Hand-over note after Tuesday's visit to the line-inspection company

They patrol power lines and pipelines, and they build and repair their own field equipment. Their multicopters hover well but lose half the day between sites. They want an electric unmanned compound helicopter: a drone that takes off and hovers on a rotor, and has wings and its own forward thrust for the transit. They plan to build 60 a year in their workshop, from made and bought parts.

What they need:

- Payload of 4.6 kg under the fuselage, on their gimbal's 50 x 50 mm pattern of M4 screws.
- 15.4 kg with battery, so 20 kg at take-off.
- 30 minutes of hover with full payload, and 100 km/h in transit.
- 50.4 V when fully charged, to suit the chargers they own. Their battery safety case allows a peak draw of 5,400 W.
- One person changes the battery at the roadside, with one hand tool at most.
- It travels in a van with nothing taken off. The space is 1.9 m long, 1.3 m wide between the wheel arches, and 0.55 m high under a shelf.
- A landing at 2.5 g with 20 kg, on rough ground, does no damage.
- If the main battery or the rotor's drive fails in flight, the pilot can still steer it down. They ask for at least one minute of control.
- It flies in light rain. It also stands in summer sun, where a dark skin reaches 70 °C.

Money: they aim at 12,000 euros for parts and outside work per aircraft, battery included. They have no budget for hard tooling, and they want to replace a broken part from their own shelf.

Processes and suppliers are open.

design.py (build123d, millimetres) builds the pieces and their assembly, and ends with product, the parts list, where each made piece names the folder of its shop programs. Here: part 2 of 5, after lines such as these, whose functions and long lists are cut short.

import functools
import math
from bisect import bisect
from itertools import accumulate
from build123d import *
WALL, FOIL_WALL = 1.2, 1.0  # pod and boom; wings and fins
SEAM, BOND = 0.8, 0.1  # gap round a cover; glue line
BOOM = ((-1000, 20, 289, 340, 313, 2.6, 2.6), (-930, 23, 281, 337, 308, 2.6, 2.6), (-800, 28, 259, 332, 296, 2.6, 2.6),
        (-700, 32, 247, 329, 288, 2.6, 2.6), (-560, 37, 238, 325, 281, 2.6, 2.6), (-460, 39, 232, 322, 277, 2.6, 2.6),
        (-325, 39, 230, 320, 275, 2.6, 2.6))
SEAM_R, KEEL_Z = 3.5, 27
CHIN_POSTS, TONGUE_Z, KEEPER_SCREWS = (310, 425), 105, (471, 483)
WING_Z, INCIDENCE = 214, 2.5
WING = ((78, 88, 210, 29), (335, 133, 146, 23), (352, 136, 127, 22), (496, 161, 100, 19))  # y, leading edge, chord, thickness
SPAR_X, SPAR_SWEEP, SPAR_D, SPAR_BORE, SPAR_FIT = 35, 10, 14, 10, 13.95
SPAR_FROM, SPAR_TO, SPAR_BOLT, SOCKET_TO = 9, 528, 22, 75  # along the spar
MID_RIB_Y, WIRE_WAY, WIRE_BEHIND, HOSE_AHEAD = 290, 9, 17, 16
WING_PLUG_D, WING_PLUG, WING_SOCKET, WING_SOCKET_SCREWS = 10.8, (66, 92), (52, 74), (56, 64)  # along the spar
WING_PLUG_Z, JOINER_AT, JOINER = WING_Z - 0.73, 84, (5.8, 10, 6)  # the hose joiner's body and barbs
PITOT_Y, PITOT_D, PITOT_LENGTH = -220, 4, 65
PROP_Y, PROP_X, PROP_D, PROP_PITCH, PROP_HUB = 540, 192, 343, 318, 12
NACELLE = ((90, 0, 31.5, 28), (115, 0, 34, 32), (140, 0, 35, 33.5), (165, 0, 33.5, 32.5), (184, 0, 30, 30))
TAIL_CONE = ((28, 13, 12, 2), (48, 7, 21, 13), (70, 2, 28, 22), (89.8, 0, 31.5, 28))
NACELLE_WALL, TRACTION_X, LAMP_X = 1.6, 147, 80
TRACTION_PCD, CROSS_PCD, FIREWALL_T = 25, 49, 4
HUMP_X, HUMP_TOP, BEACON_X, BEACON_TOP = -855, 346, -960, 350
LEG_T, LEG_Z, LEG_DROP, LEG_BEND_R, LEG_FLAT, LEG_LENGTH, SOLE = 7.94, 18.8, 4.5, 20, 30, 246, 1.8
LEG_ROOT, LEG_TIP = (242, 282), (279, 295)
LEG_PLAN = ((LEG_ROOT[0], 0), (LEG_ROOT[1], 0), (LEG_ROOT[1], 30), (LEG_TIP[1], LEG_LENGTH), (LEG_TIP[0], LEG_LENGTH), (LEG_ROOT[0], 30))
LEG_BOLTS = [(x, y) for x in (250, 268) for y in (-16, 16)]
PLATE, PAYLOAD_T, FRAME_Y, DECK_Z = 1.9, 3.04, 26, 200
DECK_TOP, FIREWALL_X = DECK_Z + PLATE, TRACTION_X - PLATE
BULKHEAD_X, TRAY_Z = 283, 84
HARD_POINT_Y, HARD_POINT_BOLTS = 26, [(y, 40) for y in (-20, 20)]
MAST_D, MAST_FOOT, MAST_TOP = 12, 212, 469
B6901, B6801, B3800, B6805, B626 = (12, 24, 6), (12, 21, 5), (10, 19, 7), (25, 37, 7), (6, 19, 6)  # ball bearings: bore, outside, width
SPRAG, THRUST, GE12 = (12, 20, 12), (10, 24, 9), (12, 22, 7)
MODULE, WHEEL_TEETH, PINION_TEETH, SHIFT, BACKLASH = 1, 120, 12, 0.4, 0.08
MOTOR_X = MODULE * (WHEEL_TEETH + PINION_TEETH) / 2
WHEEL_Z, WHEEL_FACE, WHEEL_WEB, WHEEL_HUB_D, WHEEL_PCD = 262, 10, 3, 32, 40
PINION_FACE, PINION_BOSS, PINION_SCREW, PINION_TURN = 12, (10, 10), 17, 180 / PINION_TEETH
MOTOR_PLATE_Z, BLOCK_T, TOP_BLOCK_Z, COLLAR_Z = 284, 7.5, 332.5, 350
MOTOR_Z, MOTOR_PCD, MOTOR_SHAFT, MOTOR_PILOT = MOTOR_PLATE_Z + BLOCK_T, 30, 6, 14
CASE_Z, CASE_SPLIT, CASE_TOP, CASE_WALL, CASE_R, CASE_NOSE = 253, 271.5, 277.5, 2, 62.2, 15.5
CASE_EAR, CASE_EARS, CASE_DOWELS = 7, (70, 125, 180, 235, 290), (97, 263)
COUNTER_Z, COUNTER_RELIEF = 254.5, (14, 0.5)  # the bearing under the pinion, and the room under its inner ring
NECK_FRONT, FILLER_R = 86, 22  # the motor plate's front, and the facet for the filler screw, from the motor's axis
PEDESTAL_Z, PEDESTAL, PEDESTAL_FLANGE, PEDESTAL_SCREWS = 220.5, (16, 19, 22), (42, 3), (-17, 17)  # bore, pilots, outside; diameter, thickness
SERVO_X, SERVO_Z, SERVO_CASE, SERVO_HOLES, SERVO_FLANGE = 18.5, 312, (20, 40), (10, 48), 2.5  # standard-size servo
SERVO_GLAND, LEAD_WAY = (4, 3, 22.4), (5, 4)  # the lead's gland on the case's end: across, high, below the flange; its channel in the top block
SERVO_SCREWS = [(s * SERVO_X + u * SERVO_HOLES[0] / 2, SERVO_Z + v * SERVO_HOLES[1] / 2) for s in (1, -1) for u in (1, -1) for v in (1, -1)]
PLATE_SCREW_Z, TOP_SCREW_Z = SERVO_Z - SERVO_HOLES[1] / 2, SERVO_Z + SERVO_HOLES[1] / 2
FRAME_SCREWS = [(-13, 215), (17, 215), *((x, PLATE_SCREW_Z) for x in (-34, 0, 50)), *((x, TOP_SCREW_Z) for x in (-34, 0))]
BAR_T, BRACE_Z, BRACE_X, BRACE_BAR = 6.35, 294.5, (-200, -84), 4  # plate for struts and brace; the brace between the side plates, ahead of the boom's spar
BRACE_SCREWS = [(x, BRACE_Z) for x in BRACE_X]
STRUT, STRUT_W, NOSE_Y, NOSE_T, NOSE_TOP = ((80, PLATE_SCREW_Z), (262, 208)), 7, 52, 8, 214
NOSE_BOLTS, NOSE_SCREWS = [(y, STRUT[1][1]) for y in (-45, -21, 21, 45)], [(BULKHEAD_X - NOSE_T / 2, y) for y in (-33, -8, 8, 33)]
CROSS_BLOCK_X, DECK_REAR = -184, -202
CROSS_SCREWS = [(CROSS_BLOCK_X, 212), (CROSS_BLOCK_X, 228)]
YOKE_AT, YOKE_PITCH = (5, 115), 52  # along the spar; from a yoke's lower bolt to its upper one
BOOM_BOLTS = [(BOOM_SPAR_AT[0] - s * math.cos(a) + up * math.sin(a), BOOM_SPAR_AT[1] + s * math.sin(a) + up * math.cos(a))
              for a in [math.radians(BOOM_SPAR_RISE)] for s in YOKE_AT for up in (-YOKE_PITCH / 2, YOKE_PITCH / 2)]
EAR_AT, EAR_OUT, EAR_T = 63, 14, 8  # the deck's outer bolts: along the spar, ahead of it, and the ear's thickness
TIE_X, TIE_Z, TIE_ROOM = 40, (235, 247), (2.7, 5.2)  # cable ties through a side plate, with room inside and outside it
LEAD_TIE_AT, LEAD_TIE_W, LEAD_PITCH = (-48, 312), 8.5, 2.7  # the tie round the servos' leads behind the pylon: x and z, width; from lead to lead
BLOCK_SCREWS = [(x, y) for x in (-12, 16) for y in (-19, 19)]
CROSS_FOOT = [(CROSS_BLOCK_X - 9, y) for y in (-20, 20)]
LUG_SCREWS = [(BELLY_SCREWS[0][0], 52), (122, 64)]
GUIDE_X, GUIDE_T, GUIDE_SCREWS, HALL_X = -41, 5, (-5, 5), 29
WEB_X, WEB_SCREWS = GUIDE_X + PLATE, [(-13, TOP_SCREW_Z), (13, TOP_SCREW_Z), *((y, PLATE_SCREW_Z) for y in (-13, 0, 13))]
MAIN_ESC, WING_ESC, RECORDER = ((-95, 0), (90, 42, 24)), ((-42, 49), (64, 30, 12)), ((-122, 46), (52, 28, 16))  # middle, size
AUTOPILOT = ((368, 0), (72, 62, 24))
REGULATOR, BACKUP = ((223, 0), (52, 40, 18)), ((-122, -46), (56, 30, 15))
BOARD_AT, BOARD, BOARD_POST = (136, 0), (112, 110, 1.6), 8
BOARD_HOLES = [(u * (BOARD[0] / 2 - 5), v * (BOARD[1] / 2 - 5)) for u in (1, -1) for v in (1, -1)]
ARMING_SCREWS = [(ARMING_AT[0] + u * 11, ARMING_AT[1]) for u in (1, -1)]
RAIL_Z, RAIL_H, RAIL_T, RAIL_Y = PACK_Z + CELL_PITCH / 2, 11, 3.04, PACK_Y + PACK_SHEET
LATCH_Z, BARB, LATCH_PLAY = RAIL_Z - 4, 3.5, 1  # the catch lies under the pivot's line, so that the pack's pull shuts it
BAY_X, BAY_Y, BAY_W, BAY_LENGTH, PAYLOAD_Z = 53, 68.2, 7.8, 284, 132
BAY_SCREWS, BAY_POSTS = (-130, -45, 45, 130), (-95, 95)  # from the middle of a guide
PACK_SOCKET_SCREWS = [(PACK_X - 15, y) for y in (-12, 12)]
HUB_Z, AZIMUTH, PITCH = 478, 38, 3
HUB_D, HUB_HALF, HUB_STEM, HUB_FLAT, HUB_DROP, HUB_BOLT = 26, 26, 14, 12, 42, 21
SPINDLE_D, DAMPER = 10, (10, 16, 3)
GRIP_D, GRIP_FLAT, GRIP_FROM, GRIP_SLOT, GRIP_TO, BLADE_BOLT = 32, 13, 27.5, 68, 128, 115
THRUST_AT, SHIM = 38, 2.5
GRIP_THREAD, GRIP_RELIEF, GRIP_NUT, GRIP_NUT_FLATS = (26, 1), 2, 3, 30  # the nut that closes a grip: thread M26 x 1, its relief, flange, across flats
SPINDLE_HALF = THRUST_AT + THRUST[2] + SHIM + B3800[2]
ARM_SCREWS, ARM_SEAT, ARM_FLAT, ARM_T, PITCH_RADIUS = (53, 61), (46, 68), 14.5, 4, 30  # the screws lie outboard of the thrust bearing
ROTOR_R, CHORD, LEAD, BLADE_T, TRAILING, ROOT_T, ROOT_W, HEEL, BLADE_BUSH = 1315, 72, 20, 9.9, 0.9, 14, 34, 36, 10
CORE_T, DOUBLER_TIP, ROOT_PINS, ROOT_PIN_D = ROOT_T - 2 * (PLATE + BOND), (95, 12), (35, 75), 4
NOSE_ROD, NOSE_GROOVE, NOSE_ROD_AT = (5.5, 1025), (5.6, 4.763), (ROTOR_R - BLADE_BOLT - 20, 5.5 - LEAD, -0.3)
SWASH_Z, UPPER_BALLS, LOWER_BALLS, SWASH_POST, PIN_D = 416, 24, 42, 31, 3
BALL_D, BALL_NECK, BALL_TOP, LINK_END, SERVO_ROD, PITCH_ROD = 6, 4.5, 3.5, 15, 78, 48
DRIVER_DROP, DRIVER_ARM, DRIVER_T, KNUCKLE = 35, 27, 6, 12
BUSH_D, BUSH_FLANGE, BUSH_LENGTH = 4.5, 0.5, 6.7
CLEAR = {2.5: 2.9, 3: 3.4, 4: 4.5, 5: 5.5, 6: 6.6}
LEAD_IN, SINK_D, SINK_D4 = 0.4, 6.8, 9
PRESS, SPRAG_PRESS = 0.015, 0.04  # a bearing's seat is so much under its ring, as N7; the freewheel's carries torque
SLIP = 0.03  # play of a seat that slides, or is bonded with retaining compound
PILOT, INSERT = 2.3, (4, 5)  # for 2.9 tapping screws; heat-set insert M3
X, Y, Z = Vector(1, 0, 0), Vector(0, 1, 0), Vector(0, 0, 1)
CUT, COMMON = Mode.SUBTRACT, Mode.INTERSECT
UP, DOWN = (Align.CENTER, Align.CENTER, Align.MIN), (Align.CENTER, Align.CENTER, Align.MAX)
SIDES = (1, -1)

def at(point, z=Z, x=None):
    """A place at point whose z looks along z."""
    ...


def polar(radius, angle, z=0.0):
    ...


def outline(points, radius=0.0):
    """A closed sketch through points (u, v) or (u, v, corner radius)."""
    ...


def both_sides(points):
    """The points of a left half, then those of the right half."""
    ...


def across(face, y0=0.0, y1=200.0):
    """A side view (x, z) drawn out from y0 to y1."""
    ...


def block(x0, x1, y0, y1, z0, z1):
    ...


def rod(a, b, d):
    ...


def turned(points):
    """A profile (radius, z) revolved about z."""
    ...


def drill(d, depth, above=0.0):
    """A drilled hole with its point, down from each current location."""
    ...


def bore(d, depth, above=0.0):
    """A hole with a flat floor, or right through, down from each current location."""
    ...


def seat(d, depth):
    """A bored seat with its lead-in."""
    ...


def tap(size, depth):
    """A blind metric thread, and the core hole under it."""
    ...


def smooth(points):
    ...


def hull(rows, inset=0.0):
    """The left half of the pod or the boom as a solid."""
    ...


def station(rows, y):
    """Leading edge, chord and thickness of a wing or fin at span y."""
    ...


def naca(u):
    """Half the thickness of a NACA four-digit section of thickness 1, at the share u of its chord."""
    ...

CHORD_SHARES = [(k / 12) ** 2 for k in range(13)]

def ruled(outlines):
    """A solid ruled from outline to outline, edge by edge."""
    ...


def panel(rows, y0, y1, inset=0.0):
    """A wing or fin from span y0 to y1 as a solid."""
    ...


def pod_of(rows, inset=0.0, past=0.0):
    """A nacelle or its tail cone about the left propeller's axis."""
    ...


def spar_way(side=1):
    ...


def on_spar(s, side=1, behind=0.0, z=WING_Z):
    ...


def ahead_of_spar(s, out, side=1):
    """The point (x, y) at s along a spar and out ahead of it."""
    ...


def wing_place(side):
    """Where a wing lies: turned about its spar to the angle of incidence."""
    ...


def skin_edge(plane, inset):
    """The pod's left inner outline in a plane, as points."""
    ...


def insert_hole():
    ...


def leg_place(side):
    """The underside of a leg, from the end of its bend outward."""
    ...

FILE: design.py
def boom_cap(x, foot, top, height, pocket):
    """A low cap that stands on the boom's back, with a pocket from below."""
    with BuildPart() as cap:
        for z, (length, width) in ((316, foot), (height, top)):
            with BuildSketch(Plane((x, 0, z))):
                RectangleRounded(length, width, 8)
        loft()
        add(block(x - 60, x + 60, 0, 60, 300, 400), mode=COMMON)
        add(hull(BOOM, -BOND), mode=CUT)
        mirror(about=Plane.XZ)
        with Locations((x, 0, height - 1.5)):
            Box(*pocket, 30, align=DOWN, mode=CUT)
    return cap.part


def make_antenna_hump():
    return boom_cap(HUMP_X, (92, 52), (40, 32), HUMP_TOP, (25.2, 25.2))


def make_antenna_cap():
    return boom_cap(BEACON_X, (36, 36), (32, 28), BEACON_TOP, (22.2, 22.2))


def wing_rib(y0, y1):
    s = (y0 + y1) / 2 / spar_way().Y
    middle = on_spar(s, z=0)
    with BuildPart() as rib:
        add(panel(WING, y0, y1, FOIL_WALL + BOND))
        with Locations(at(on_spar(s + 20, z=0), spar_way())):
            bore(SPAR_D + 2 * BOND, 40)
        for behind, d in ((WIRE_BEHIND, WING_PLUG_D), (-HOSE_AHEAD, JOINER[0])):
            with Locations(at(on_spar(s + 20, behind=behind, z=0), spar_way())):
                bore(d + 2 * BOND, 40)
        lead, chord, thick = station(WING, middle.Y)[1:]
        with BuildSketch(Plane.XZ.offset(-middle.Y)):
            with Locations((lead - 0.58 * chord, 0)):
                SlotOverall(0.22 * chord, 0.42 * thick)
        extrude(amount=20, both=True, mode=CUT)
    return rib.part


def make_root_rib():
    return wing_rib(WING[0][0], WING[0][0] + 10)


def make_middle_rib():
    return wing_rib(MID_RIB_Y - 3, MID_RIB_Y + 3)


def make_pitot_mount():
    lead = station(WING, -PITOT_Y)[1]
    with BuildPart() as mount:
        add(across(outline([(lead - 32, 6), (lead - 26, 15, 4), (lead - 6, 13, 10), (lead + 12, 4, 2), (lead + 12, -4, 2), (lead - 8, -9), (lead - 8, 0)]), PITOT_Y - 5, PITOT_Y + 5))
        add(panel(WING, -PITOT_Y - 10, -PITOT_Y + 10, -BOND).mirror(Plane.XZ), mode=CUT)
        with Locations(at((lead + 12, PITOT_Y, 0), X)):
            bore(PITOT_D + 2 * BOND, 9)
        add([rod(a, b, 2.6) for a, b in pitot_way()], mode=CUT)
    return mount.part


def pitot_way():
    """The hose's passage from the tube to the hole in the skin."""
    lead = station(WING, -PITOT_Y)[1]
    points = [Vector(lead + u, PITOT_Y, z) for u, z in ((5, -0.5), (-6, 10.3), (-23, 12))]
    return [(a, b + (b - a).normalized() * 0.8) for a, b in zip(points, points[1:])]


def on_firewall(pcd, side=1, angles=(45, 135, 225, 315)):
    """Points on a firewall's front face, round its propeller's axis."""
    return [Vector(FIREWALL_X, side * PROP_Y + p.X, WING_Z + p.Y) for p in (polar(pcd / 2, a) for a in angles)]


@functools.cache
def make_nacelle_left():
    tip = WING[-1][0]
    stub = panel(WING, tip + BOND, tip + 28).fuse(panel(WING, tip - 16, tip + 2, FOIL_WALL + BOND)).moved(wing_place(1))
    room = pod_of(NACELLE, NACELLE_WALL, 1)
    with BuildPart() as nacelle:
        add(stub)
        add(pod_of(TAIL_CONE, -0.3).moved(Pos(-5, 0, 0)), mode=CUT)
        add(block(NACELLE[0][0] - 5.5, NACELLE[0][0] + 0.5, PROP_Y - NACELLE[0][2] - 0.3, 600, 150, 280), mode=CUT)
        add(pod_of(NACELLE))
        add(room, mode=CUT)
        add(pod_of(NACELLE, NACELLE_WALL / 2) & block(FIREWALL_X - FIREWALL_T, FIREWALL_X, 400, 600, 150, 280))
        add([rod(p, p - X * 8, 8.4) for p in on_firewall(CROSS_PCD)])
        add(rod(on_spar(SPAR_TO - 22), on_spar(SPAR_TO + 2), SPAR_D + 4))
        add(rod(on_spar(SPAR_TO - 60), on_spar(SPAR_TO + BOND), SPAR_D + 2 * BOND), mode=CUT)
        add(rod(on_spar(SPAR_TO - 60, behind=WIRE_BEHIND), on_spar(SPAR_TO + 2, behind=WIRE_BEHIND), WIRE_WAY), mode=CUT)
        with Locations(*[at(p, X) for p in on_firewall(CROSS_PCD)]):
            insert_hole()
        with Locations(at((FIREWALL_X, PROP_Y, WING_Z), X)):
            bore(TRACTION_PCD + 8, FIREWALL_T)
        with Locations(*[at(p, X) for p in on_firewall(CROSS_PCD, angles=(0, 77, 103, 160, 200, 257, 283))]):
            bore(9, FIREWALL_T)  # cooling air and the phase leads
    return nacelle.part


def make_nacelle_right():
    return mirror(make_nacelle_left(), Plane.XZ)


def lamp_place():
    """On the outer side of the left tail cone."""
    point, normal = max(pod_of(TAIL_CONE).find_intersection_points(Axis((LAMP_X, PROP_Y, WING_Z + 0.01), Y)), key=lambda hit: hit[0].Y)
    return Plane((point.X, point.Y, WING_Z), x_dir=Z, z_dir=(normal.X, normal.Y, 0))


def make_tail_cone():
    """Closes a nacelle; turned over, it fits the other one."""
    x, _, wide, high = NACELLE[0]
    inner = ((42, 9, 17.5, 9), *TAIL_CONE[2:])
    with BuildPart() as cone:
        add(pod_of(TAIL_CONE))
        with BuildSketch(Plane((x - 3, PROP_Y, WING_Z), x_dir=Y, z_dir=X)):
            Ellipse(wide - NACELLE_WALL - BOND, high - NACELLE_WALL - BOND)
        extrude(amount=7)
        add(pod_of([inner[0], inner[1], (x - 4, 0.3, wide - 2.2, high - 2.2)], NACELLE_WALL), mode=CUT)
        with BuildSketch(Plane((x - 5, PROP_Y, WING_Z), x_dir=Y, z_dir=X)):
            Ellipse(wide - 4.5, high - 4.5)
        extrude(amount=10, mode=CUT)
        with Locations(lamp_place()):
            bore(8.2, 6, 2)
        with Locations(*[(60, PROP_Y + 4, WING_Z + s * 30) for s in SIDES]):
            Cylinder(4, 44, mode=CUT)  # cooling air leaves here
    return cone.part


# ================================================================ frame plates
def make_side_plate():
    """Drawn as seen from the right: x forward, y up."""
    with BuildPart() as plate:
        with BuildSketch():
            add(outline([(DECK_REAR, DECK_TOP), (26, DECK_TOP), (26, 226.4), (64, 226.4, 3), (88, 250, 8), (88, 294, 4), (35, 294, 1), (35, 342, 4),
                         (WEB_X, 342, 2), (-72, 300, 20), (-335, 300, 4), (-335, 234, 4)]))
            with Locations((2, (CASE_Z + CASE_TOP) / 2)):
                RectangleRounded(123.5, CASE_TOP - CASE_Z + 1.4, 1, mode=CUT)  # the gear case stands out through here
            with Locations(*[(s * SERVO_X, SERVO_Z) for s in SIDES]):
                Rectangle(SERVO_CASE[0] + 0.6, SERVO_CASE[1] + 0.6, mode=CUT)
                Rectangle(SERVO_GLAND[0] + 0.6, SERVO_CASE[1] / 2 + SERVO_GLAND[1] + 0.5, align=(Align.CENTER, Align.MIN), mode=CUT)
            for window in ([(-318, 288), (-318, 240), (-228, 218), (-228, 246), (-250, 246), (-250, 271), (-224, 271), (-224, 288)],
                           [(-200, 278), (-200, 238), (-172, 238), (-172, 213), (-158, 213), (-135, 278)],
                           [(-144, 213), (-76, 213), (-76, 278), (-121, 278)], [(-62, 212), (-26, 212), (-26, 227), (-62, 227)]):
                add(outline(window, 2), mode=CUT)
            with Locations(*[(u * TIE_X, z) for u in SIDES for z in (TIE_Z[0] - 1, TIE_Z[1] + 1)]):
                Rectangle(3.5, 2, mode=CUT)
            with Locations(LEAD_TIE_AT), GridLocations(LEAD_TIE_W, 0, 2, 1):
                Rectangle(2, 3.5, mode=CUT)
            with Locations(*SERVO_SCREWS, *FRAME_SCREWS, *CROSS_SCREWS, *BRACE_SCREWS, *ARMING_SCREWS):
                Circle(CLEAR[3] / 2, mode=CUT)
            with Locations(*BOOM_BOLTS, STRUT[0]):
                Circle(CLEAR[4] / 2, mode=CUT)
        extrude(amount=PLATE)
    return plate.part


def make_pylon_web():
    """Closes the back of the pylon between the motor plate and the top block, against swaying. Drawn as seen from the front."""
    with BuildPart() as web:
        with BuildSketch():
            with Locations((0, SERVO_Z)):
                RectangleRounded(2 * FRAME_Y, SERVO_HOLES[1] + 9, 2)
                Circle(10, mode=CUT)
            with Locations(*WEB_SCREWS, *[(y, TOP_SCREW_Z) for y in GUIDE_SCREWS]):
                Circle(CLEAR[3] / 2, mode=CUT)
        extrude(amount=PLATE)
    return web.part


def make_tail_brace():
    """A lattice between the side plates, from the pylon to the boom's spar, which keeps the boom from wagging at the rotor's speed."""
    with BuildPart() as brace:
        with BuildSketch():
            for a, b in zip(BRACE_X, BRACE_X[1:]):
                with Locations(((a + b) / 2, 0)):
                    for s in SIDES:
                        Rectangle(math.hypot(b - a, 2 * FRAME_Y - 8), BRACE_BAR, rotation=s * math.degrees(math.atan2(2 * FRAME_Y - 8, b - a)))
            with Locations(*[(x, s * (FRAME_Y - 5.5)) for x in BRACE_X for s in SIDES]):
                Rectangle(8, 11)
            with Locations(*[(x, 0) for x in BRACE_X]):
                Rectangle(BRACE_BAR, 2 * FRAME_Y)
        extrude(amount=BAR_T)
        with Locations(*[at((x, s * FRAME_Y, BAR_T / 2), s * Y) for x in BRACE_X for s in SIDES]):
            tap(3, 7)
    return brace.part


def make_nose_strut():
    """Drawn as seen from the right. A landing at 2.5 g presses it with 500 N; it buckles at 2.5 kN."""
    a, b = (Vector(*p) for p in STRUT)
    with BuildPart() as strut:
        with BuildSketch():
            SlotCenterPoint((a + b) / 2, b, STRUT_W)
            with Locations(*STRUT):
                Circle(5.8)
                Circle(CLEAR[4] / 2, mode=CUT)
        extrude(amount=BAR_T)
    return strut.part


def make_nut_plate():
    """Takes the two bolts of a boom's yoke, so that they are undone from one side."""
    with BuildPart() as plate:
        with BuildSketch():
            Rectangle(YOKE_PITCH, 5)
            with Locations(*[(u * YOKE_PITCH / 2, 0) for u in SIDES]):
                Circle(5)
                Circle(2, mode=CUT)
        extrude(amount=BAR_T)
    return plate.part


def corners(box, side=1):
    """The four screws of a box on the deck or the tray."""
    (x, y), (length, width, _) = box
    return [(x + u * (length / 2 - 5), side * y + v * (width / 2 - 5)) for u in SIDES for v in SIDES]


def diagonal(box, side=1):
    return corners(box, side)[::3]


BOX_SCREWS = [*corners(MAIN_ESC), *diagonal(WING_ESC), *diagonal(WING_ESC, -1), *diagonal(RECORDER), *diagonal(REGULATOR), *diagonal(BACKUP)]
BOARD_SCREWS = [(BOARD_AT[0] + x, BOARD_AT[1] + y) for x, y in BOARD_HOLES]
BAY_TOP_SCREWS = [(BAY_X + x, s * (BAY_Y + BAY_W / 2)) for s in SIDES for x in BAY_SCREWS]
PAYLOAD_SCREWS = [(BAY_X + x, s * (BAY_Y + BAY_W / 2)) for s in SIDES for x in BAY_POSTS]
DECK_LUG_SCREWS = [(x, s * y) for s in SIDES for x, y in LUG_SCREWS]
SPAR_BOLTS = [tuple(on_spar(SPAR_BOLT, s))[:2] for s in SIDES]
EAR_BOLTS = [ahead_of_spar(EAR_AT, EAR_OUT, s) for s in SIDES]
DECK_SOCKET_SCREWS = [tuple(on_spar(along, s, WIRE_BEHIND))[:2] for s in SIDES for along in WING_SOCKET_SCREWS]


def make_deck():
    edge = BAY_Y + BAY_W + 0.6
    with BuildPart() as deck:
        with BuildSketch():
            add(outline(both_sides([(DECK_REAR, 60), (-130, 62), (-92, edge), (196, edge), (222, NOSE_Y), (BULKHEAD_X - 0.3, NOSE_Y)]), 4))
            for x, y, length, width in ((-95, 0, 64, 30), (-35, 0, 24, 36), (70, 0, 28, 48), (136, 0, 84, 72), (223, 0, 30, 30), (260, 0, 18, 26),
                                        (-167, 44, 28, 20), (-122, 46, 30, 16), (-42, 49, 38, 16), (8, 48, 22, 26), (153, 55, 46, 18)):
                with Locations(*{(x, y), (x, -y)}):
                    RectangleRounded(length, width, 4, mode=CUT)
            Circle(9, mode=CUT)
            with Locations(*BOX_SCREWS, *BOARD_SCREWS, *BAY_TOP_SCREWS, *DECK_LUG_SCREWS, *BLOCK_SCREWS, *CROSS_FOOT, *PACK_SOCKET_SCREWS, *DECK_SOCKET_SCREWS, *NOSE_SCREWS):
                Circle(CLEAR[3] / 2, mode=CUT)
            with Locations(*SPAR_BOLTS, *EAR_BOLTS):
                Circle(CLEAR[4] / 2, mode=CUT)
        extrude(amount=PLATE)
    return deck.part


def make_bulkhead():
    """Drawn as seen from the front: x to the left wing, y up."""
    side = sorted((p.Z, p.Y) for p in skin_edge(Plane.YZ.offset(BULKHEAD_X + PLATE), WALL + BOND) if p.Y > 0 and KEEL_Z + 1 < p.Z < 218)
    side = [(y, z) for z, y in (side[round(k * (len(side) - 1) / 14)] for k in range(15))]
    with BuildPart() as bulkhead:
        with BuildSketch():
            with BuildLine():
                Spline(*side)
                Polyline(side[-1], (0, side[-1][1]), (0, side[0][1]), side[0])
            make_face()
            rail = (RAIL_Y + RAIL_T + 0.6, RAIL_Z + RAIL_H / 2 + 1)
            add(outline([(-5, 134), (69, 134), (69, LATCH_Z - 17), (75.5, LATCH_Z - 17), (75.5, LATCH_Z), (rail[0], LATCH_Z), rail, (69, rail[1]), (69, 198), (-5, 198)], 0.8), mode=CUT)
            add(outline([(6, 94), (70, 94), (72, 124), (6, 124)], 5), mode=CUT)
            add(outline([(6, 54), (52, 54), (64, 76), (6, 76)], 5), mode=CUT)
            with Locations(HARD_POINT_BOLTS[1], *NOSE_BOLTS[2:]):
                Circle(CLEAR[4] / 2, mode=CUT)
            mirror(about=Plane.YZ)
        extrude(amount=PLATE)
    return bulkhead.part


def make_avionics_tray():
    rear = BULKHEAD_X + PLATE
    side = sorted((p.X, p.Y) for p in skin_edge(Plane.XY.offset(TRAY_Z), WALL + BOND + 0.05) if p.Y > 0 and rear - 4 < p.X < 496)
    side = [side[round(k * (len(side) - 1) / 12)] for k in range(13)]
    with BuildPart() as tray:
        with BuildSketch():
            with BuildLine():
                Spline(*side)
                Polyline(side[-1], (side[-1][0], 0), (270, 0), (270, side[0][1]), side[0])
            make_face()
            with Locations((rear, 0)):
                Rectangle(40, 300, align=(Align.MAX, Align.CENTER), mode=CUT)
            add(outline([(294, 12), (326, 12), (326, 38), (404, 38), (404, 58), (350, 70), (294, 76)], 5), mode=CUT)
            add(outline([(412, 10), (462, 10), (462, 38), (412, 57)], 5), mode=CUT)
            mirror(about=Plane.XZ)
            with Locations(AUTOPILOT[0]):
                RectangleRounded(50, 40, 5, mode=CUT)
            with Locations(*corners(AUTOPILOT), *[(x, 0) for x in (*CHIN_POSTS, *KEEPER_SCREWS)]):
                Circle(CLEAR[3] / 2, mode=CUT)
        extrude(amount=PLATE)
    return tray.part


def make_payload_plate():
    with BuildPart() as plate:
        with BuildSketch():
            with Locations((BAY_X, 0)):
                RectangleRounded(2 * BAY_POSTS[1] + 14, 2 * (BAY_Y + BAY_W) + 3, 5)
                with Locations(*[(u * 66, 0) for u in SIDES]):
                    RectangleRounded(46, 124, 8, mode=CUT)
                with Locations(*[(0, v * 50) for v in SIDES]):
                    RectangleRounded(66, 28, 8, mode=CUT)
                Circle(16, mode=CUT)
                with GridLocations(50, 50, 2, 2):
                    Circle(CLEAR[4] / 2, mode=CUT)  # a gimbal's 50 x 50 M4 pattern
            with Locations(*PAYLOAD_SCREWS):
                Circle(CLEAR[3] / 2, mode=CUT)
        extrude(amount=PAYLOAD_T)
    return plate.part


def make_motor_cross():
    """Lets a propeller's motor come out from the front, and spreads its heat."""
    with BuildPart() as cross:
        with BuildSketch():
            Circle(TRACTION_PCD / 2 + 3.5)
            for angle in (45, 135):
                SlotCenterToCenter(CROSS_PCD, 7, rotation=angle)
            Circle(5, mode=CUT)
            for pcd in (TRACTION_PCD, CROSS_PCD):
                with PolarLocations(pcd / 2, 4, 45):
                    Circle(CLEAR[3] / 2, mode=CUT)
        extrude(amount=PLATE)
    return cross.part


def make_leg_bow():
    """Both front legs as one leaf spring, faced level under its tips. It gives 4 mm under 20 kg, and the keel's runner lands at a little over 2 g."""
    rear, front = LEG_ROOT
    with BuildPart() as bow:
        add(block(rear, front, 0, LEG_FLAT, LEG_Z, LEG_Z + LEG_T))
        add(Solid.revolve(bow.faces().sort_by(Axis.Y)[-1], LEG_DROP, Axis((0, LEG_FLAT, LEG_Z - LEG_BEND_R), -X)))
        with BuildSketch(Plane(leg_place(1))):
            add(outline(LEG_PLAN))
        extrude(amount=LEG_T)
        split(bisect_by=Plane.XY.offset(SOLE))
        mirror(about=Plane.XZ)
        with Locations(*[(x, y, LEG_Z + LEG_T) for x, y in LEG_BOLTS]):
            bore(CLEAR[4], LEG_T)
    return bow.part


# ================================================================ milled blocks
def make_hard_point():
    z0 = LEG_Z + LEG_T
    with BuildPart() as point:
        with BuildSketch(Plane.XZ):
            add(outline([(LEG_ROOT[0], z0), (BULKHEAD_X, z0), (BULKHEAD_X, 46), (BULKHEAD_X - 9, 46), (BULKHEAD_X - 9, z0 + 8), (LEG_ROOT[0], z0 + 8)]))
        extrude(amount=HARD_POINT_Y, both=True)
        with Locations(*[(x, y, z0 + 8) for x, y in LEG_BOLTS]):
            bore(4, 8)
        with Locations(*[at((BULKHEAD_X, y, z), X) for y, z in HARD_POINT_BOLTS]):
            bore(4, 9)
    return point.part


def make_nose_block():
    """Joins the struts, the deck and the bulkhead."""
    rear, side, eye = BULKHEAD_X - NOSE_T, FRAME_Y + PLATE, STRUT[1][0] - 6
    with BuildPart() as nose:
        with BuildSketch(Plane.XY.offset(DECK_TOP)):
            add(outline(both_sides([(BULKHEAD_X, NOSE_Y, 1), (rear, NOSE_Y, 1), (rear, side, 5.5), (eye, side, 1), (eye, side - 11, 1), (rear, side - 11, 5.5)])))
        extrude(amount=NOSE_TOP - DECK_TOP)
        with Locations(*[(x, y, NOSE_TOP) for x, y in NOSE_SCREWS]):
            bore(3, NOSE_TOP - DECK_TOP)
        with Locations(*[at((BULKHEAD_X, y, z), X) for y, z in NOSE_BOLTS]):
            tap(4, 9.5)
        with Locations(*[at((STRUT[1][0], s * side, STRUT[1][1]), s * Y) for s in SIDES]):
            bore(4, 11)
    return nose.part


def side_holes(places):
    return [at((x, s * FRAME_Y, z), s * Y) for x, z in places for s in SIDES]


def over_ear(side):
    """What is milled away above one of the wing block's ears."""
    return outline([ahead_of_spar(s, out, side) for s, out in ((28, 10), (SOCKET_TO + 8, 10), (SOCKET_TO + 8, 26), (28, 26))], 5.5)

def make_wing_block():
    """Carries the mast's foot and both wing spars. The deck hangs from its ears, close to the battery's guides."""
    top, shoulder = WING_Z + 12, MAST_FOOT + B6901[2]
    ear = [(*ahead_of_spar(40, 10), 12), (*ahead_of_spar(54, EAR_OUT + 5), 5), (*ahead_of_spar(SOCKET_TO, EAR_OUT + 5), 4)]
    joint = lambda offset, y: (SPAR_X + offset / spar_way().Y + y * spar_way().X / spar_way().Y, y)
    with BuildPart() as wing_block:
        with BuildSketch(Plane.XY.offset(DECK_TOP)):
            add(outline(both_sides([(*joint(10, 0), 20), *ear, ahead_of_spar(SOCKET_TO, -10), (*joint(-10, FRAME_Y), 5.5), (-18, FRAME_Y)])))
        extrude(amount=top - DECK_TOP)
        add(block(-20, 22, -30, 30, PEDESTAL_Z, top), mode=CUT)
        add([Solid.extrude(over_ear(s).moved(Pos(0, 0, DECK_TOP + EAR_T)), Z * 30) for s in SIDES], mode=CUT)
        with Locations(*[(x, y, DECK_TOP + EAR_T) for x, y in EAR_BOLTS]):
            bore(4, EAR_T)
        with Locations(at((0, 0, DECK_TOP), -Z)):
            seat(B6901[1] - PRESS, shoulder - DECK_TOP)
            bore(PEDESTAL[1], 30)
        with Locations(*[at(on_spar(SOCKET_TO, s), spar_way(s)) for s in SIDES]):
            bore(SPAR_D, SOCKET_TO - SPAR_FROM + 0.5)
            drill(13.5, SOCKET_TO - SPAR_FROM + 0.5)
        with Locations(*[(x, y, top) for x, y in SPAR_BOLTS]):
            bore(4, top - WING_Z)
        with Locations(*[(x, y, WING_Z) for x, y in SPAR_BOLTS]):
            bore(CLEAR[4], 20)
        with Locations(*side_holes(FRAME_SCREWS[:2]), *[at((x, y, DECK_TOP), -Z) for x, y in BLOCK_SCREWS], *[(0, y, PEDESTAL_Z) for y in PEDESTAL_SCREWS]):
            tap(3, 7)
    return wing_block.part


def motor_screws():
    return [polar(MOTOR_PCD / 2, 45 + 90 * k) + X * MOTOR_X for k in range(4)]


CASE_SCREWS = [*(polar(CASE_R + CASE_EAR / 2, a) for a in CASE_EARS), X * (MOTOR_X + CASE_NOSE + CASE_EAR / 2)]
CASE_PINS = [polar(CASE_R + CASE_EAR / 2, a) for a in CASE_DOWELS]
# The grease goes in here, and the key for the pinion's screw
FILLER = at(polar(FILLER_R, PINION_TURN, WHEEL_Z - 1 + PINION_SCREW) + X * MOTOR_X, polar(1, PINION_TURN))


def case_room():
    """The room round the wheel, the pinion and the motor's screws, in plan."""
    with BuildSketch() as room:
        Circle(CASE_R)
        with Locations((MOTOR_X - 5, 0)):
            RectangleRounded(2 * CASE_NOSE + 10, 2 * CASE_NOSE, 5.2)
    return room.sketch.face()


def case_plan(*more):
    """The outside of the gear case, with its ears."""
    with BuildSketch() as case:
        Circle(CASE_R + CASE_WALL)
        with Locations((MOTOR_X - 5, 0)):
            RectangleRounded(2 * (CASE_NOSE + CASE_WALL) + 10, 2 * (CASE_NOSE + CASE_WALL), 5.2 + CASE_WALL)
        with Locations(*CASE_SCREWS, *CASE_PINS):
            Circle(CASE_EAR / 2 - 0.1)
        for face in more:
            add(face)
    return Face(case.sketch.face().outer_wire().offset_2d(5.2).offset_2d(-5.2))


def neck_plans():
    """The motor plate between the side plates, and the hollow under it."""
    front, wall = MOTOR_X + CASE_NOSE - 0.5, FRAME_Y - CASE_WALL
    tip = MOTOR_X + FILLER_R / math.cos(math.radians(PINION_TURN))
    facet = [(NECK_FRONT, (tip - NECK_FRONT) / math.tan(math.radians(PINION_TURN)), 6.5), (tip, 0)]
    return (outline(both_sides([(WEB_X, FRAME_Y), (NECK_FRONT, FRAME_Y), *facet]), 2),
            outline(both_sides([(WEB_X + CASE_WALL, wall, 5.2), (54, wall, 5.2), (60, CASE_NOSE - 0.5), (front, CASE_NOSE - 0.5, 5.2)])))


def make_gear_case():
    """Keeps the gears in their grease, and carries the bearing under the pinion."""
    floor = CASE_Z + CASE_WALL
    with BuildPart() as case:
        extrude(Pos(0, 0, CASE_Z) * case_plan(), CASE_SPLIT - CASE_Z, dir=Z)
        extrude(Pos(0, 0, COUNTER_Z + B626[2]) * case_room(), CASE_SPLIT - CASE_Z, dir=Z, mode=CUT)
        extrude(Pos(0, 0, floor) * case_sump(), CASE_SPLIT - CASE_Z, dir=Z, mode=CUT)
        with Locations((MOTOR_X, 0, COUNTER_Z + B626[2])):
            seat(B626[1] - PRESS, B626[2])
            bore(COUNTER_RELIEF[0], B626[2] + COUNTER_RELIEF[1])
        with Locations((0, 0, floor)):
            bore(PEDESTAL[1], CASE_WALL)
        for d, places in ((CLEAR[3], CASE_SCREWS), (3.02, CASE_PINS)):
            with Locations(*[p + Z * CASE_SPLIT for p in places]):
                bore(d, CASE_SPLIT - CASE_Z)
    return case.part


def case_sump():
    """The deep part of the case's floor, which leaves a pad for the pinion's bearing."""
    with BuildSketch() as sump:
        Circle(CASE_R - 0.3)
        with Locations((MOTOR_X, 0)):
            Circle(B626[1] / 2 + 3.5, mode=CUT)
        fillet(vertices().filter_by(lambda v: abs(v.Y) > 1), 5.2)
    return sump.sketch.face()


def make_motor_plate():
    """The gear case's lid. It carries the middle bearing and the motor; pilot and dowels set the gears' centre distance."""
    neck, hollow = neck_plans()
    with BuildPart() as plate:
        extrude(Pos(0, 0, CASE_SPLIT) * case_plan(neck), CASE_TOP - CASE_SPLIT, dir=Z)
        extrude(Pos(0, 0, CASE_TOP) * neck, MOTOR_Z - CASE_TOP, dir=Z)
        extrude(Pos(0, 0, CASE_TOP - CASE_WALL) * case_room(), 10, dir=-Z, mode=CUT)
        extrude(Pos(0, 0, MOTOR_PLATE_Z) * hollow, 20, dir=-Z, mode=CUT)
        with Locations(at((0, 0, MOTOR_PLATE_Z), -Z)):
            seat(B6901[1] - PRESS, B6901[2])
            bore(19, BLOCK_T)
        with Locations((MOTOR_X, 0, MOTOR_Z)):
            bore(MOTOR_PILOT, BLOCK_T)
        with Locations(*[p + Z * MOTOR_Z for p in motor_screws()]):
            bore(CLEAR[4], BLOCK_T)
        for d, places in ((3, CASE_SCREWS[:-1]), (2.98, CASE_PINS)):
            with Locations(*[p + Z * CASE_TOP for p in places]):
                bore(d, CASE_TOP - CASE_SPLIT)
        with Locations(at(CASE_SCREWS[-1] + Z * CASE_SPLIT, -Z), *side_holes([p for p in SERVO_SCREWS + FRAME_SCREWS if p[1] == PLATE_SCREW_Z]),
                       *[at((WEB_X, y, z), -X) for y, z in WEB_SCREWS[2:]]):
            tap(3, 7.5)
        with Locations(*side_holes(STRUT[:1])):
            tap(4, 9.5)
        with Locations(FILLER):
            bore(4, 9)
    return plate.part


def make_pedestal():
    """Centres the gear case on the mast's foot bearing, and takes the pylon's sideways shear. z = 0 is on the wing block."""
    hole, pilot, tube, flange = PEDESTAL[0] / 2, (PEDESTAL[1] - SLIP) / 2, PEDESTAL[2] / 2, PEDESTAL_FLANGE[0] / 2
    top = CASE_Z - PEDESTAL_Z
    with BuildPart() as pedestal:
        add(turned([(hole, -2), (pilot - 0.3, -2), (pilot, -1.7), (pilot, 0), (flange, 0), (flange, PEDESTAL_FLANGE[1]), (tube, PEDESTAL_FLANGE[1]), (tube, top),
                    (pilot, top), (pilot, top + 2.2), (pilot - 0.3, top + 2.5), (hole, top + 2.5)]))
        with Locations(*[(0, y, PEDESTAL_FLANGE[1]) for y in PEDESTAL_SCREWS]):
            bore(CLEAR[3], PEDESTAL_FLANGE[1])
    return pedestal.part


def make_top_block():
    """Its screws are tightened with the mast in place, which lines its bearing up with the other two."""
    top = TOP_BLOCK_Z + BLOCK_T
    with BuildPart() as top_block:
        with BuildSketch(Plane.XY.offset(TOP_BLOCK_Z)):
            add(outline(both_sides([(HALL_X + 5, FRAME_Y), (WEB_X, FRAME_Y)]), 2))
            with Locations(*[(s * SERVO_X, 0) for s in SIDES]):
                SlotOverall(20, LEAD_WAY[0] - 0.1, rotation=90, mode=CUT)  # the servos' leads come up here
        extrude(amount=BLOCK_T)
        with Locations(*[(s * SERVO_X, 0, TOP_BLOCK_Z) for s in SIDES]):
            Box(LEAD_WAY[0], 2 * FRAME_Y, LEAD_WAY[1], align=UP, mode=CUT)
        with Locations((0, 0, top)):
            Cylinder(15, COLLAR_Z - top, align=UP)
        with Locations((0, 0, COLLAR_Z)):
            seat(B6901[1] - PRESS, B6901[2])
            bore(19, 30)
        with Locations(*[(HALL_X, y, top) for y in (-7, 7)]):
            bore(3, BLOCK_T)
        with Locations(*side_holes([p for p in SERVO_SCREWS + FRAME_SCREWS if p[1] == TOP_SCREW_Z]), *[at((WEB_X, y, TOP_SCREW_Z), -X) for y in (*GUIDE_SCREWS, *(y for y, _ in WEB_SCREWS[:2]))]):
            tap(3, 7)
    return top_block.part


def make_cross_block():
    """Ties the side plates to the rear of the deck."""
    x = CROSS_BLOCK_X
    with BuildPart() as cross:
        add(block(x - 13, x + 5, -FRAME_Y, FRAME_Y, DECK_TOP, 234))
        add(block(x - 20, x + 10, -14, 14, 208, 228), mode=CUT)
        add(block(x - 20, x - 5, -30, 30, 214, 240), mode=CUT)
        with Locations(*side_holes(CROSS_SCREWS), *[at((x, y, DECK_TOP), -Z) for x, y in CROSS_FOOT]):
            bore(PILOT, 9.5)
    return cross.part


def make_bay_guide():
    """One of the two rails that the battery slides in; its inner face is y = 0."""
    half, low, groove = BAY_LENGTH / 2, RAIL_Z - RAIL_H / 2, RAIL_Y + RAIL_T + 0.3 - BAY_Y
    posts = [p for x in BAY_POSTS for p in ((x - 6, low - 5, 5.5), (x - 6, PAYLOAD_Z), (x + 6, PAYLOAD_Z), (x + 6, low - 5, 5.5))]
    with BuildPart() as guide:
        add(across(outline([(-half, low - 5), *posts, (half, low - 5), (half, DECK_Z), (-half, DECK_Z)]), 0, BAY_W))
        mouth = [(half + 1, low - 2.2), (half - 10, low), (10 - half, low), (-half - 1, low - 2.2)]  # with lead-ins at both ends
        add(across(outline([*mouth, *((x, 2 * RAIL_Z + 0.3 - z) for x, z in mouth[::-1])]), -1, groove), mode=CUT)
        with BuildSketch(Plane.XZ):
            with Locations(*[((a + b) / 2, 191.5) for a, b in zip(BAY_SCREWS, BAY_SCREWS[1:])]):
                SlotOverall(68, 10.5)
        extrude(amount=-BAY_W, mode=CUT)
        with Locations(*[(x, BAY_W / 2, DECK_Z) for x in BAY_SCREWS], *[at((x, BAY_W / 2, PAYLOAD_Z), -Z) for x in BAY_POSTS]):
            tap(3, 11)
    return guide.part


# ================================================================ main drive
def gear_outline(teeth, shift):
    """Involute teeth of 20 degrees, one of them on +x."""
    pitch, inv = MODULE * teeth / 2, lambda a: math.tan(a) - a
    base, root, tip = pitch * math.cos(math.radians(20)), pitch + MODULE * (shift - 1.25), pitch + MODULE * (shift + 1)
    thick = MODULE * (math.pi / 2 + 2 * shift * math.tan(math.radians(20))) - BACKLASH
    half = lambda r: math.degrees(thick / 2 / pitch + inv(math.radians(20)) - inv(math.acos(min(base / r, 1))))
    start = max(base, root)
    radii, edges = [start + (tip - start) * (k / 4) ** 1.5 for k in range(5)], []
    for k in range(teeth):
        a, b = 360 * k / teeth, 360 * (k + 1) / teeth
        edges += [Edge.make_spline([polar(r, a + s * half(r)) for r in radii]) for s in SIDES]
        edges += [Edge.make_line(polar(root, a + s * half(start)), polar(start, a + s * half(start))) for s in SIDES if start > root]
        edges.append(Edge.make_three_point_arc(polar(tip, a - half(tip)), polar(tip, a), polar(tip, a + half(tip))))
        edges.append(Edge.make_three_point_arc(polar(root, a + half(start)), polar(root, (a + b) / 2), polar(root, b - half(start))))
    return Face(Wire.combine(edges)[0])


WHEEL_RIM, WHEEL_WINDOWS = 55.5, (80, 28, 6)  # inner radius of the rim; circle, size and number of the windows


def make_main_wheel():
    with BuildPart() as wheel:
        extrude(gear_outline(WHEEL_TEETH, -SHIFT), WHEEL_FACE, dir=Z)
        with Locations((0, 0, WHEEL_FACE)):
            bore(2 * WHEEL_RIM, WHEEL_FACE - WHEEL_WEB)
            fillet(wheel.edges(Select.LAST).sort_by(Axis.Z)[0], 1.2)
            bore(WHEEL_HUB_D, WHEEL_FACE)
        with Locations((0, 0, WHEEL_WEB)):
            with PolarLocations(WHEEL_PCD / 2, 6):
                bore(CLEAR[3], WHEEL_WEB)
            with PolarLocations(WHEEL_WINDOWS[0] / 2, WHEEL_WINDOWS[2], 30):
                bore(WHEEL_WINDOWS[1], WHEEL_WEB)
    return wheel.part


def make_wheel_hub():
    """Holds the freewheel between two bearings; z = 0 is the wheel's seat."""
    w, seat, cup, hub = B6801[2], (B6801[1] - PRESS) / 2, (SPRAG[1] - SPRAG_PRESS) / 2, WHEEL_HUB_D / 2 - 0.02
    top = SPRAG[2] + w
    with BuildPart() as wheel_hub:
        add(turned([(seat + 0.3, -w), (WHEEL_PCD / 2 + 4, -w), (WHEEL_PCD / 2 + 4, 0), (hub, 0), (hub, top - 0.5), (hub - 0.5, top), (seat + 0.3, top), (seat, top - 0.3),
                    (seat, SPRAG[2]), (cup, SPRAG[2]), (cup, 0), (seat, 0), (seat, 0.3 - w)]))
        with PolarLocations(WHEEL_PCD / 2, 6):
            bore(3, w)
    return wheel_hub.part


def make_pinion():
    with BuildPart() as pinion:
        extrude(gear_outline(PINION_TEETH, SHIFT), PINION_FACE, dir=Z)
        with Locations((0, 0, PINION_FACE)):
            Cylinder(PINION_BOSS[0] / 2, PINION_BOSS[1], align=UP)
        Cylinder(MOTOR_SHAFT / 2, 60, mode=CUT)
        with Locations(at((6, 0, PINION_SCREW), X)):
            bore(3, 6)
    return pinion.part


def shaft(d, z0, z1):
    r = d / 2
    return turned([(0, z0), (r - 0.5, z0), (r, z0 + 0.5), (r, z1 - 0.5), (r - 0.5, z1), (0, z1)])


def make_mast():
    with BuildPart() as mast:
        add(shaft(MAST_D, 0, MAST_TOP - MAST_FOOT))
        with Locations(at((0, 0, 0), -Z)):
            tap(6, 12)
        with Locations(at((0, 10, HUB_Z - HUB_BOLT - MAST_FOOT), Y)):
            bore(4.1, 20)
    return mast.part


def spacer(bore_d, outside, length):
    with BuildPart() as sleeve:
        Cylinder(outside / 2, length, align=UP)
        Cylinder(bore_d / 2, length, align=UP, mode=CUT)
    return sleeve.part


def make_lower_spacer():
    return spacer(MAST_D + 0.1, 14.8, WHEEL_Z - B6801[2] - MAST_FOOT - B6901[2])


def make_upper_spacer():
    """Leaves the wheel 0.3 of end float."""
    return spacer(MAST_D + 0.1, 14.8, MOTOR_PLATE_Z - WHEEL_Z - SPRAG[2] - B6801[2] - 0.3)


def make_mast_washer():
    """Hangs the aircraft on the mast."""
    return spacer(6.4, 15.5, 2.5)


def make_mast_collar():
    """Sits on the top bearing, carries the speed sensor's magnet, and throws rain off its rim."""
    r = MAST_D / 2 + 0.01
    with BuildPart() as collar:
        add(turned([(r, 0), (7.7, 0), (7.7, 0.8), (13, 0.8), (13, 9), (17, 9), (17, 10), (r, 10)]))
        with Locations(at((-13, 0, 4.8), -X)):
            bore(4, 10)
        with Locations(at((13, 0, 4.8), X)):
            drill(4.1, 2.2)
    return collar.part


# ================================================================ swashplate
def make_upper_ring():
    """Turns with the head; the origin is the middle of the spherical bearing."""
    flat, w, sleeve, seat = UPPER_BALLS - BALL_NECK, GE12[2] / 2, (B6805[0] - SLIP) / 2, GE12[1] / 2 - PRESS
    with BuildPart() as upper:
        add(turned([(seat, w - 0.3), (seat + 0.3, w), (flat + 0.5, w), (flat + 0.5, -w), (14.2, -w), (14.2, -w - 1), (sleeve, -w - 1), (sleeve, -w - 0.7 - B6805[2]),
                    (sleeve - 0.3, -w - 1 - B6805[2]), (10, -w - 1 - B6805[2]), (10, -w), (seat, -w)]))
        with Locations(*[at(polar(flat, 90 * k), polar(1, 90 * k), Z) for k in range(4)]):
            Box(10, 20, 2, align=UP, mode=CUT)
            bore(2.5, 10)
    return upper.part


def make_lower_ring():
    """Stands still: four arms for the servo rods, and a fifth for the guide pin."""
    top, face, w = -GE12[2] / 2 - 1, LOWER_BALLS - BALL_NECK, B6805[2]
    angles = (45, 135, 180, 225, 315)
    with BuildPart() as lower:
        with BuildSketch(Plane.XY.offset(-15)):
            Circle(21.5)
            for a in angles:
                Rectangle(face, 7, rotation=a, align=(Align.MIN, Align.CENTER))
            fillet([v for v in vertices() if math.hypot(v.X, v.Y) < 22 and abs(v.Y) > 1], 2.6)
        extrude(amount=18.5)
        add(turned([(0, 5), (SWASH_POST, 5), (SWASH_POST, top - 1.5), (21.5, top - 1.5), (21.5, top), (0, top)]), mode=CUT)
        add(turned([(0, top - w - 1.5), (23, top - w - 1.5), (38, top - 2), (42, top - 2), (42, -20), (0, -20)]), mode=CUT)
        with Locations((0, 0, top)):
            seat(B6805[1] + SLIP, w)
            bore(33, 30)
        with Locations(*[at(polar(face, a), polar(1, a)) for a in angles if a != 180]):
            bore(2.5, 8)
        with Locations(at((-face, 0, 0), -X)):
            bore(PIN_D - 0.03, 8)
    return lower.part


def make_swash_guide():
    """Drawn flat: x across, y up. The lower ring's pin runs in its slot."""
    screw = TOP_SCREW_Z
    with BuildPart() as guide:
        with BuildSketch():
            add(outline([(-9, screw - 4, 2), (9, screw - 4, 2), (9, 385), (6.5, 445, 5), (-6.5, 445, 5), (-9, 385)]))
            with Locations((0, SWASH_Z)):
                SlotOverall(42, PIN_D + 0.1, rotation=90, mode=CUT)
            with Locations(*[(y, screw) for y in GUIDE_SCREWS]):
                Circle(CLEAR[3] / 2, mode=CUT)
        extrude(amount=GUIDE_T)
    return guide.part


def make_driver_arm():
    """Pivots on the hub about y through the origin, and is cranked so that its link lies in the mast's plane."""
    inner, elbow = -HUB_FLAT - BUSH_FLANGE, -DRIVER_T / 2 - BUSH_FLANGE
    with BuildPart() as arm:
        with BuildSketch():
            add(outline([(4, inner), (4, inner - DRIVER_T, 1), (-17, inner - DRIVER_T, 6), (-24, elbow - 7.5, 3), (-DRIVER_ARM - 4, elbow - 7.5, 1),
                         (-DRIVER_ARM - 4, elbow), (-20.5, elbow, 1), (-15, inner, 3)]))
        extrude(amount=4, both=True)
        with Locations(at((0, inner, 0), Y)):
            bore(BUSH_D, DRIVER_T)
        with Locations(at((-DRIVER_ARM, elbow, 0), Y)):
            bore(3, 7.5)
    return arm.part


def make_driver_knuckle():
    """The hinged top of a driver link: it swings about z, and its stud lies along x."""
    with BuildPart() as knuckle:
        with BuildSketch():
            add(outline([(-4, -4, 3.9), (3, -4), (KNUCKLE, -3), (KNUCKLE, 3), (3, 4), (-4, 4, 3.9)]))
            Circle(BUSH_D / 2, mode=CUT)
        extrude(amount=DRIVER_T / 2, both=True)
        with Locations(at((KNUCKLE, 0, 0), X)):
            tap(3, 6.5)
    return knuckle.part


def make_pivot_bush():
    r = BUSH_D / 2 - 0.02
    with BuildPart() as bush:
        add(turned([(1.55, 0), (3.5, 0), (3.5, BUSH_FLANGE - 0.05), (r, BUSH_FLANGE - 0.05), (r, BUSH_LENGTH), (1.55, BUSH_LENGTH)]))
    return bush.part


# ================================================================ rotor head: x along the blade, the origin where the pitch axes cross the mast
def make_rotor_hub():
    stem = HUB_STEM
    with BuildPart() as hub:
        with BuildSketch(Plane.XZ):
            add(outline([(-stem, -19), (-10, -HUB_DROP, 3), (10, -HUB_DROP, 3), (stem, -19), (stem, HUB_D / 2), (-stem, HUB_D / 2)]))
        extrude(amount=HUB_FLAT, both=True)
        add(rod((-HUB_HALF, 0, 0), (HUB_HALF, 0, 0), 2 * HUB_FLAT))
        with Locations(*[at((s * HUB_HALF, 0, 0), s * X) for s in SIDES]):
            seat(DAMPER[1], 3 * DAMPER[2])
            bore(SPINDLE_D + 1, HUB_HALF)
        with Locations(at((0, 0, -HUB_DROP), -Z)):
            seat(MAST_D, MAST_TOP - HUB_Z + HUB_DROP + 0.5)
            bore(11.8, MAST_TOP - HUB_Z + HUB_DROP + 1.2)
        with Locations(at((0, HUB_FLAT, -HUB_BOLT), Y)):
            bore(4.1, 2 * HUB_FLAT)
        with Locations(at((0, HUB_FLAT, -DRIVER_DROP), Y)):
            bore(3, 2 * HUB_FLAT)
    return hub.part


def make_spindle():
    with BuildPart() as spindle:
        add(shaft(SPINDLE_D, -SPINDLE_HALF, SPINDLE_HALF))
        with Locations(*[at((0, 0, s * SPINDLE_HALF), s * Z) for s in SIDES]):
            tap(6, 12)
    return spindle.part


def make_step_washer():
    """Between the dampers and the grip; its step faces the bearing's inner ring."""
    r, gap = SPINDLE_D / 2 + 0.05, GRIP_FROM - HUB_HALF
    with BuildPart() as washer:
        add(turned([(r, 0), (7.75, 0), (7.75, gap - 0.5), (6.3, gap - 0.5), (6.3, gap), (r, gap)]))
    return washer.part


def grip_profile():
    """Radius and x of the turned grip, which is bored from its inboard end only, so that the cheeks stay flat. The outer bearing slides in it."""
    mouth, major, slide, r = GRIP_FROM + GRIP_NUT, GRIP_THREAD[0] / 2, (B3800[1] + SLIP) / 2, GRIP_D / 2
    core, thrust, screw = major - GRIP_THREAD[1] / 2, THRUST_AT + THRUST[2], SPINDLE_HALF + 8.2
    return [(major, mouth), (r, mouth), (r, GRIP_TO - 2), (r - 2, GRIP_TO), (0, GRIP_TO), (0, screw), (6.5, screw), (6.5, SPINDLE_HALF + 0.5), (slide, SPINDLE_HALF + 0.5),
            (slide, thrust + 0.9), (slide + LEAD_IN, thrust + 0.5), (core, thrust + 0.5), (core, THRUST_AT + 1), (major, THRUST_AT + 1)]


def make_grip_nut():
    """Carries the inner bearing, and passes the blade's pull from the grip to the thrust bearing."""
    seat, major, r, shoulder, floor = (B3800[1] - PRESS) / 2, GRIP_THREAD[0] / 2, GRIP_D / 2, GRIP_FROM + GRIP_NUT, GRIP_FROM + B3800[2]
    relief = [(major - 0.7, shoulder), (major - 0.7, shoulder + GRIP_RELIEF), (major, shoulder + GRIP_RELIEF)]
    with BuildPart() as nut:
        add(turned([(seat + 0.3, GRIP_FROM), (r - 1, GRIP_FROM), (r, GRIP_FROM + 1), (r, shoulder), *relief, (major, THRUST_AT - 0.6), (major - 0.6, THRUST_AT),
                    (6, THRUST_AT), (6, floor + 0.5), (8, floor + 0.5), (8, floor), (seat, floor), (seat, GRIP_FROM + 0.3)]))
        with Locations(*[(0, s * (GRIP_NUT_FLATS / 2 + 2), GRIP_FROM) for s in SIDES]):
            Box(GRIP_D, 4, GRIP_NUT, align=UP, mode=CUT)
    return nut.part


def grip_cuts():
    """The fork's slot and its two flats, from the side (x, z)."""
    end = GRIP_TO + 8
    flats = [outline([(GRIP_SLOT + 3, s * GRIP_FLAT), (end, s * GRIP_FLAT), (end, s * (GRIP_FLAT + 12)), (GRIP_SLOT + 3, s * (GRIP_FLAT + 12))], 5.5) for s in SIDES]
    return [outline(both_sides([(GRIP_SLOT, ROOT_T / 2), (end, ROOT_T / 2)]), 5.5), *flats]


def make_blade_grip():
    with BuildPart() as grip:
        add(turned(grip_profile()).rotate(Axis.Y, 90))
        add([across(cut, -GRIP_D, GRIP_D) for cut in grip_cuts()], mode=CUT)
        add(block(*ARM_SEAT, -20, -ARM_FLAT, -10, 10), mode=CUT)
        with Locations((BLADE_BOLT, 0, GRIP_FLAT)):
            bore(6.1, 2 * GRIP_FLAT)
        with Locations(*[at((x, -ARM_FLAT, 0), -Y) for x in ARM_SCREWS]):
            bore(3, 10)
    return grip.part


def make_pitch_arm():
    face, seat, clear = -PITCH_RADIUS + BALL_NECK, -ARM_FLAT, -GRIP_D / 2 - 0.8
    with BuildPart() as arm:
        with BuildSketch():
            add(outline([(66, seat), (66, seat - ARM_T, 1), (48.5, seat - ARM_T, 4), (43, clear - 4.5, 4), (9, face, 6), (-4, face, 1), (-4, face + 7, 1), (8, face + 7, 6),
                         (26, clear, 4), (44.5, clear, 4), (49, seat)]))
        extrude(amount=5, both=True)
        with Locations(*[at((x, seat, 0), Y) for x in ARM_SCREWS]):
            bore(CLEAR[3], ARM_T)
        with Locations(at((0, face, 0), -Y)):
            bore(2.5, 7)
    return arm.part


def blade_section(x, lead, chord, thick):
    """A symmetric section, which has no moment to twist the blade; the leading edge looks to -y."""
    top = smooth([(x, -lead + chord * u, (thick - 0.3 * TRAILING) * naca(u) + TRAILING / 2 * u) for u in CHORD_SHARES])
    bottom = top.mirror(Plane.XY)
    return [top, Edge.make_line(top @ 1, bottom @ 1), bottom]


def make_main_blade():
    tip, half = ROTOR_R - BLADE_BOLT, ROOT_W / 2
    with BuildPart() as blade:
        with BuildSketch():
            add(outline([(-HEEL, -half, 10), (20, -half), (130, -LEAD - 1), (tip, -LEAD - 1, 8), (tip, CHORD - LEAD + 1, 12), (150, CHORD - LEAD + 1), (25, half, 40), (-HEEL, half, 10)]))
        extrude(amount=CORE_T / 2, both=True)
        add(ruled([blade_section(*row) for row in ((-HEEL - 1, 34, 96, 22), (22, 34, 96, 22), (125, LEAD, CHORD, BLADE_T), (tip + 1, LEAD, CHORD, BLADE_T))]), mode=COMMON)
        Cylinder(BLADE_BUSH / 2, ROOT_T, mode=CUT)
        with Locations(*[(x, 0, 0) for x in ROOT_PINS]):
            Cylinder(ROOT_PIN_D / 2 + 0.05, ROOT_T, mode=CUT)
        # The rod's groove, from below; it is filled flush with epoxy, which is not drawn
        with BuildPart(mode=CUT) as groove:
            with BuildSketch(Plane(Vector(NOSE_ROD_AT) + Vector(-NOSE_ROD[1] / 2, 0, NOSE_GROOVE[0] / 2))):
                RectangleRounded(NOSE_ROD[1] + NOSE_GROOVE[1], NOSE_GROOVE[0], NOSE_GROOVE[1] / 2)
            extrude(amount=-ROOT_T)
            fillet(groove.faces().sort_by(Axis.Z)[-1].edges(), NOSE_GROOVE[1] / 2 - 0.01)
    return blade.part


def make_root_plate():
    half, (end, tip) = ROOT_W / 2, DOUBLER_TIP
    with BuildPart() as plate:
        with BuildSketch():
            add(outline(both_sides([(-HEEL, half, 10), (20, half, 40), (end, tip, 10)])))
            Circle(BLADE_BUSH / 2, mode=CUT)
            with Locations(*[(x, 0) for x in ROOT_PINS]):
                Circle(ROOT_PIN_D / 2 + 0.05, mode=CUT)
        extrude(amount=PLATE)
    return plate.part


def make_nose_rod():
    with BuildPart() as nose_rod:
        Cylinder(NOSE_ROD[0] / 2, NOSE_ROD[1], align=UP)
    return nose_rod.part


def make_blade_bush():
    return spacer(6.1, BLADE_BUSH - 0.05, ROOT_T - 0.1)
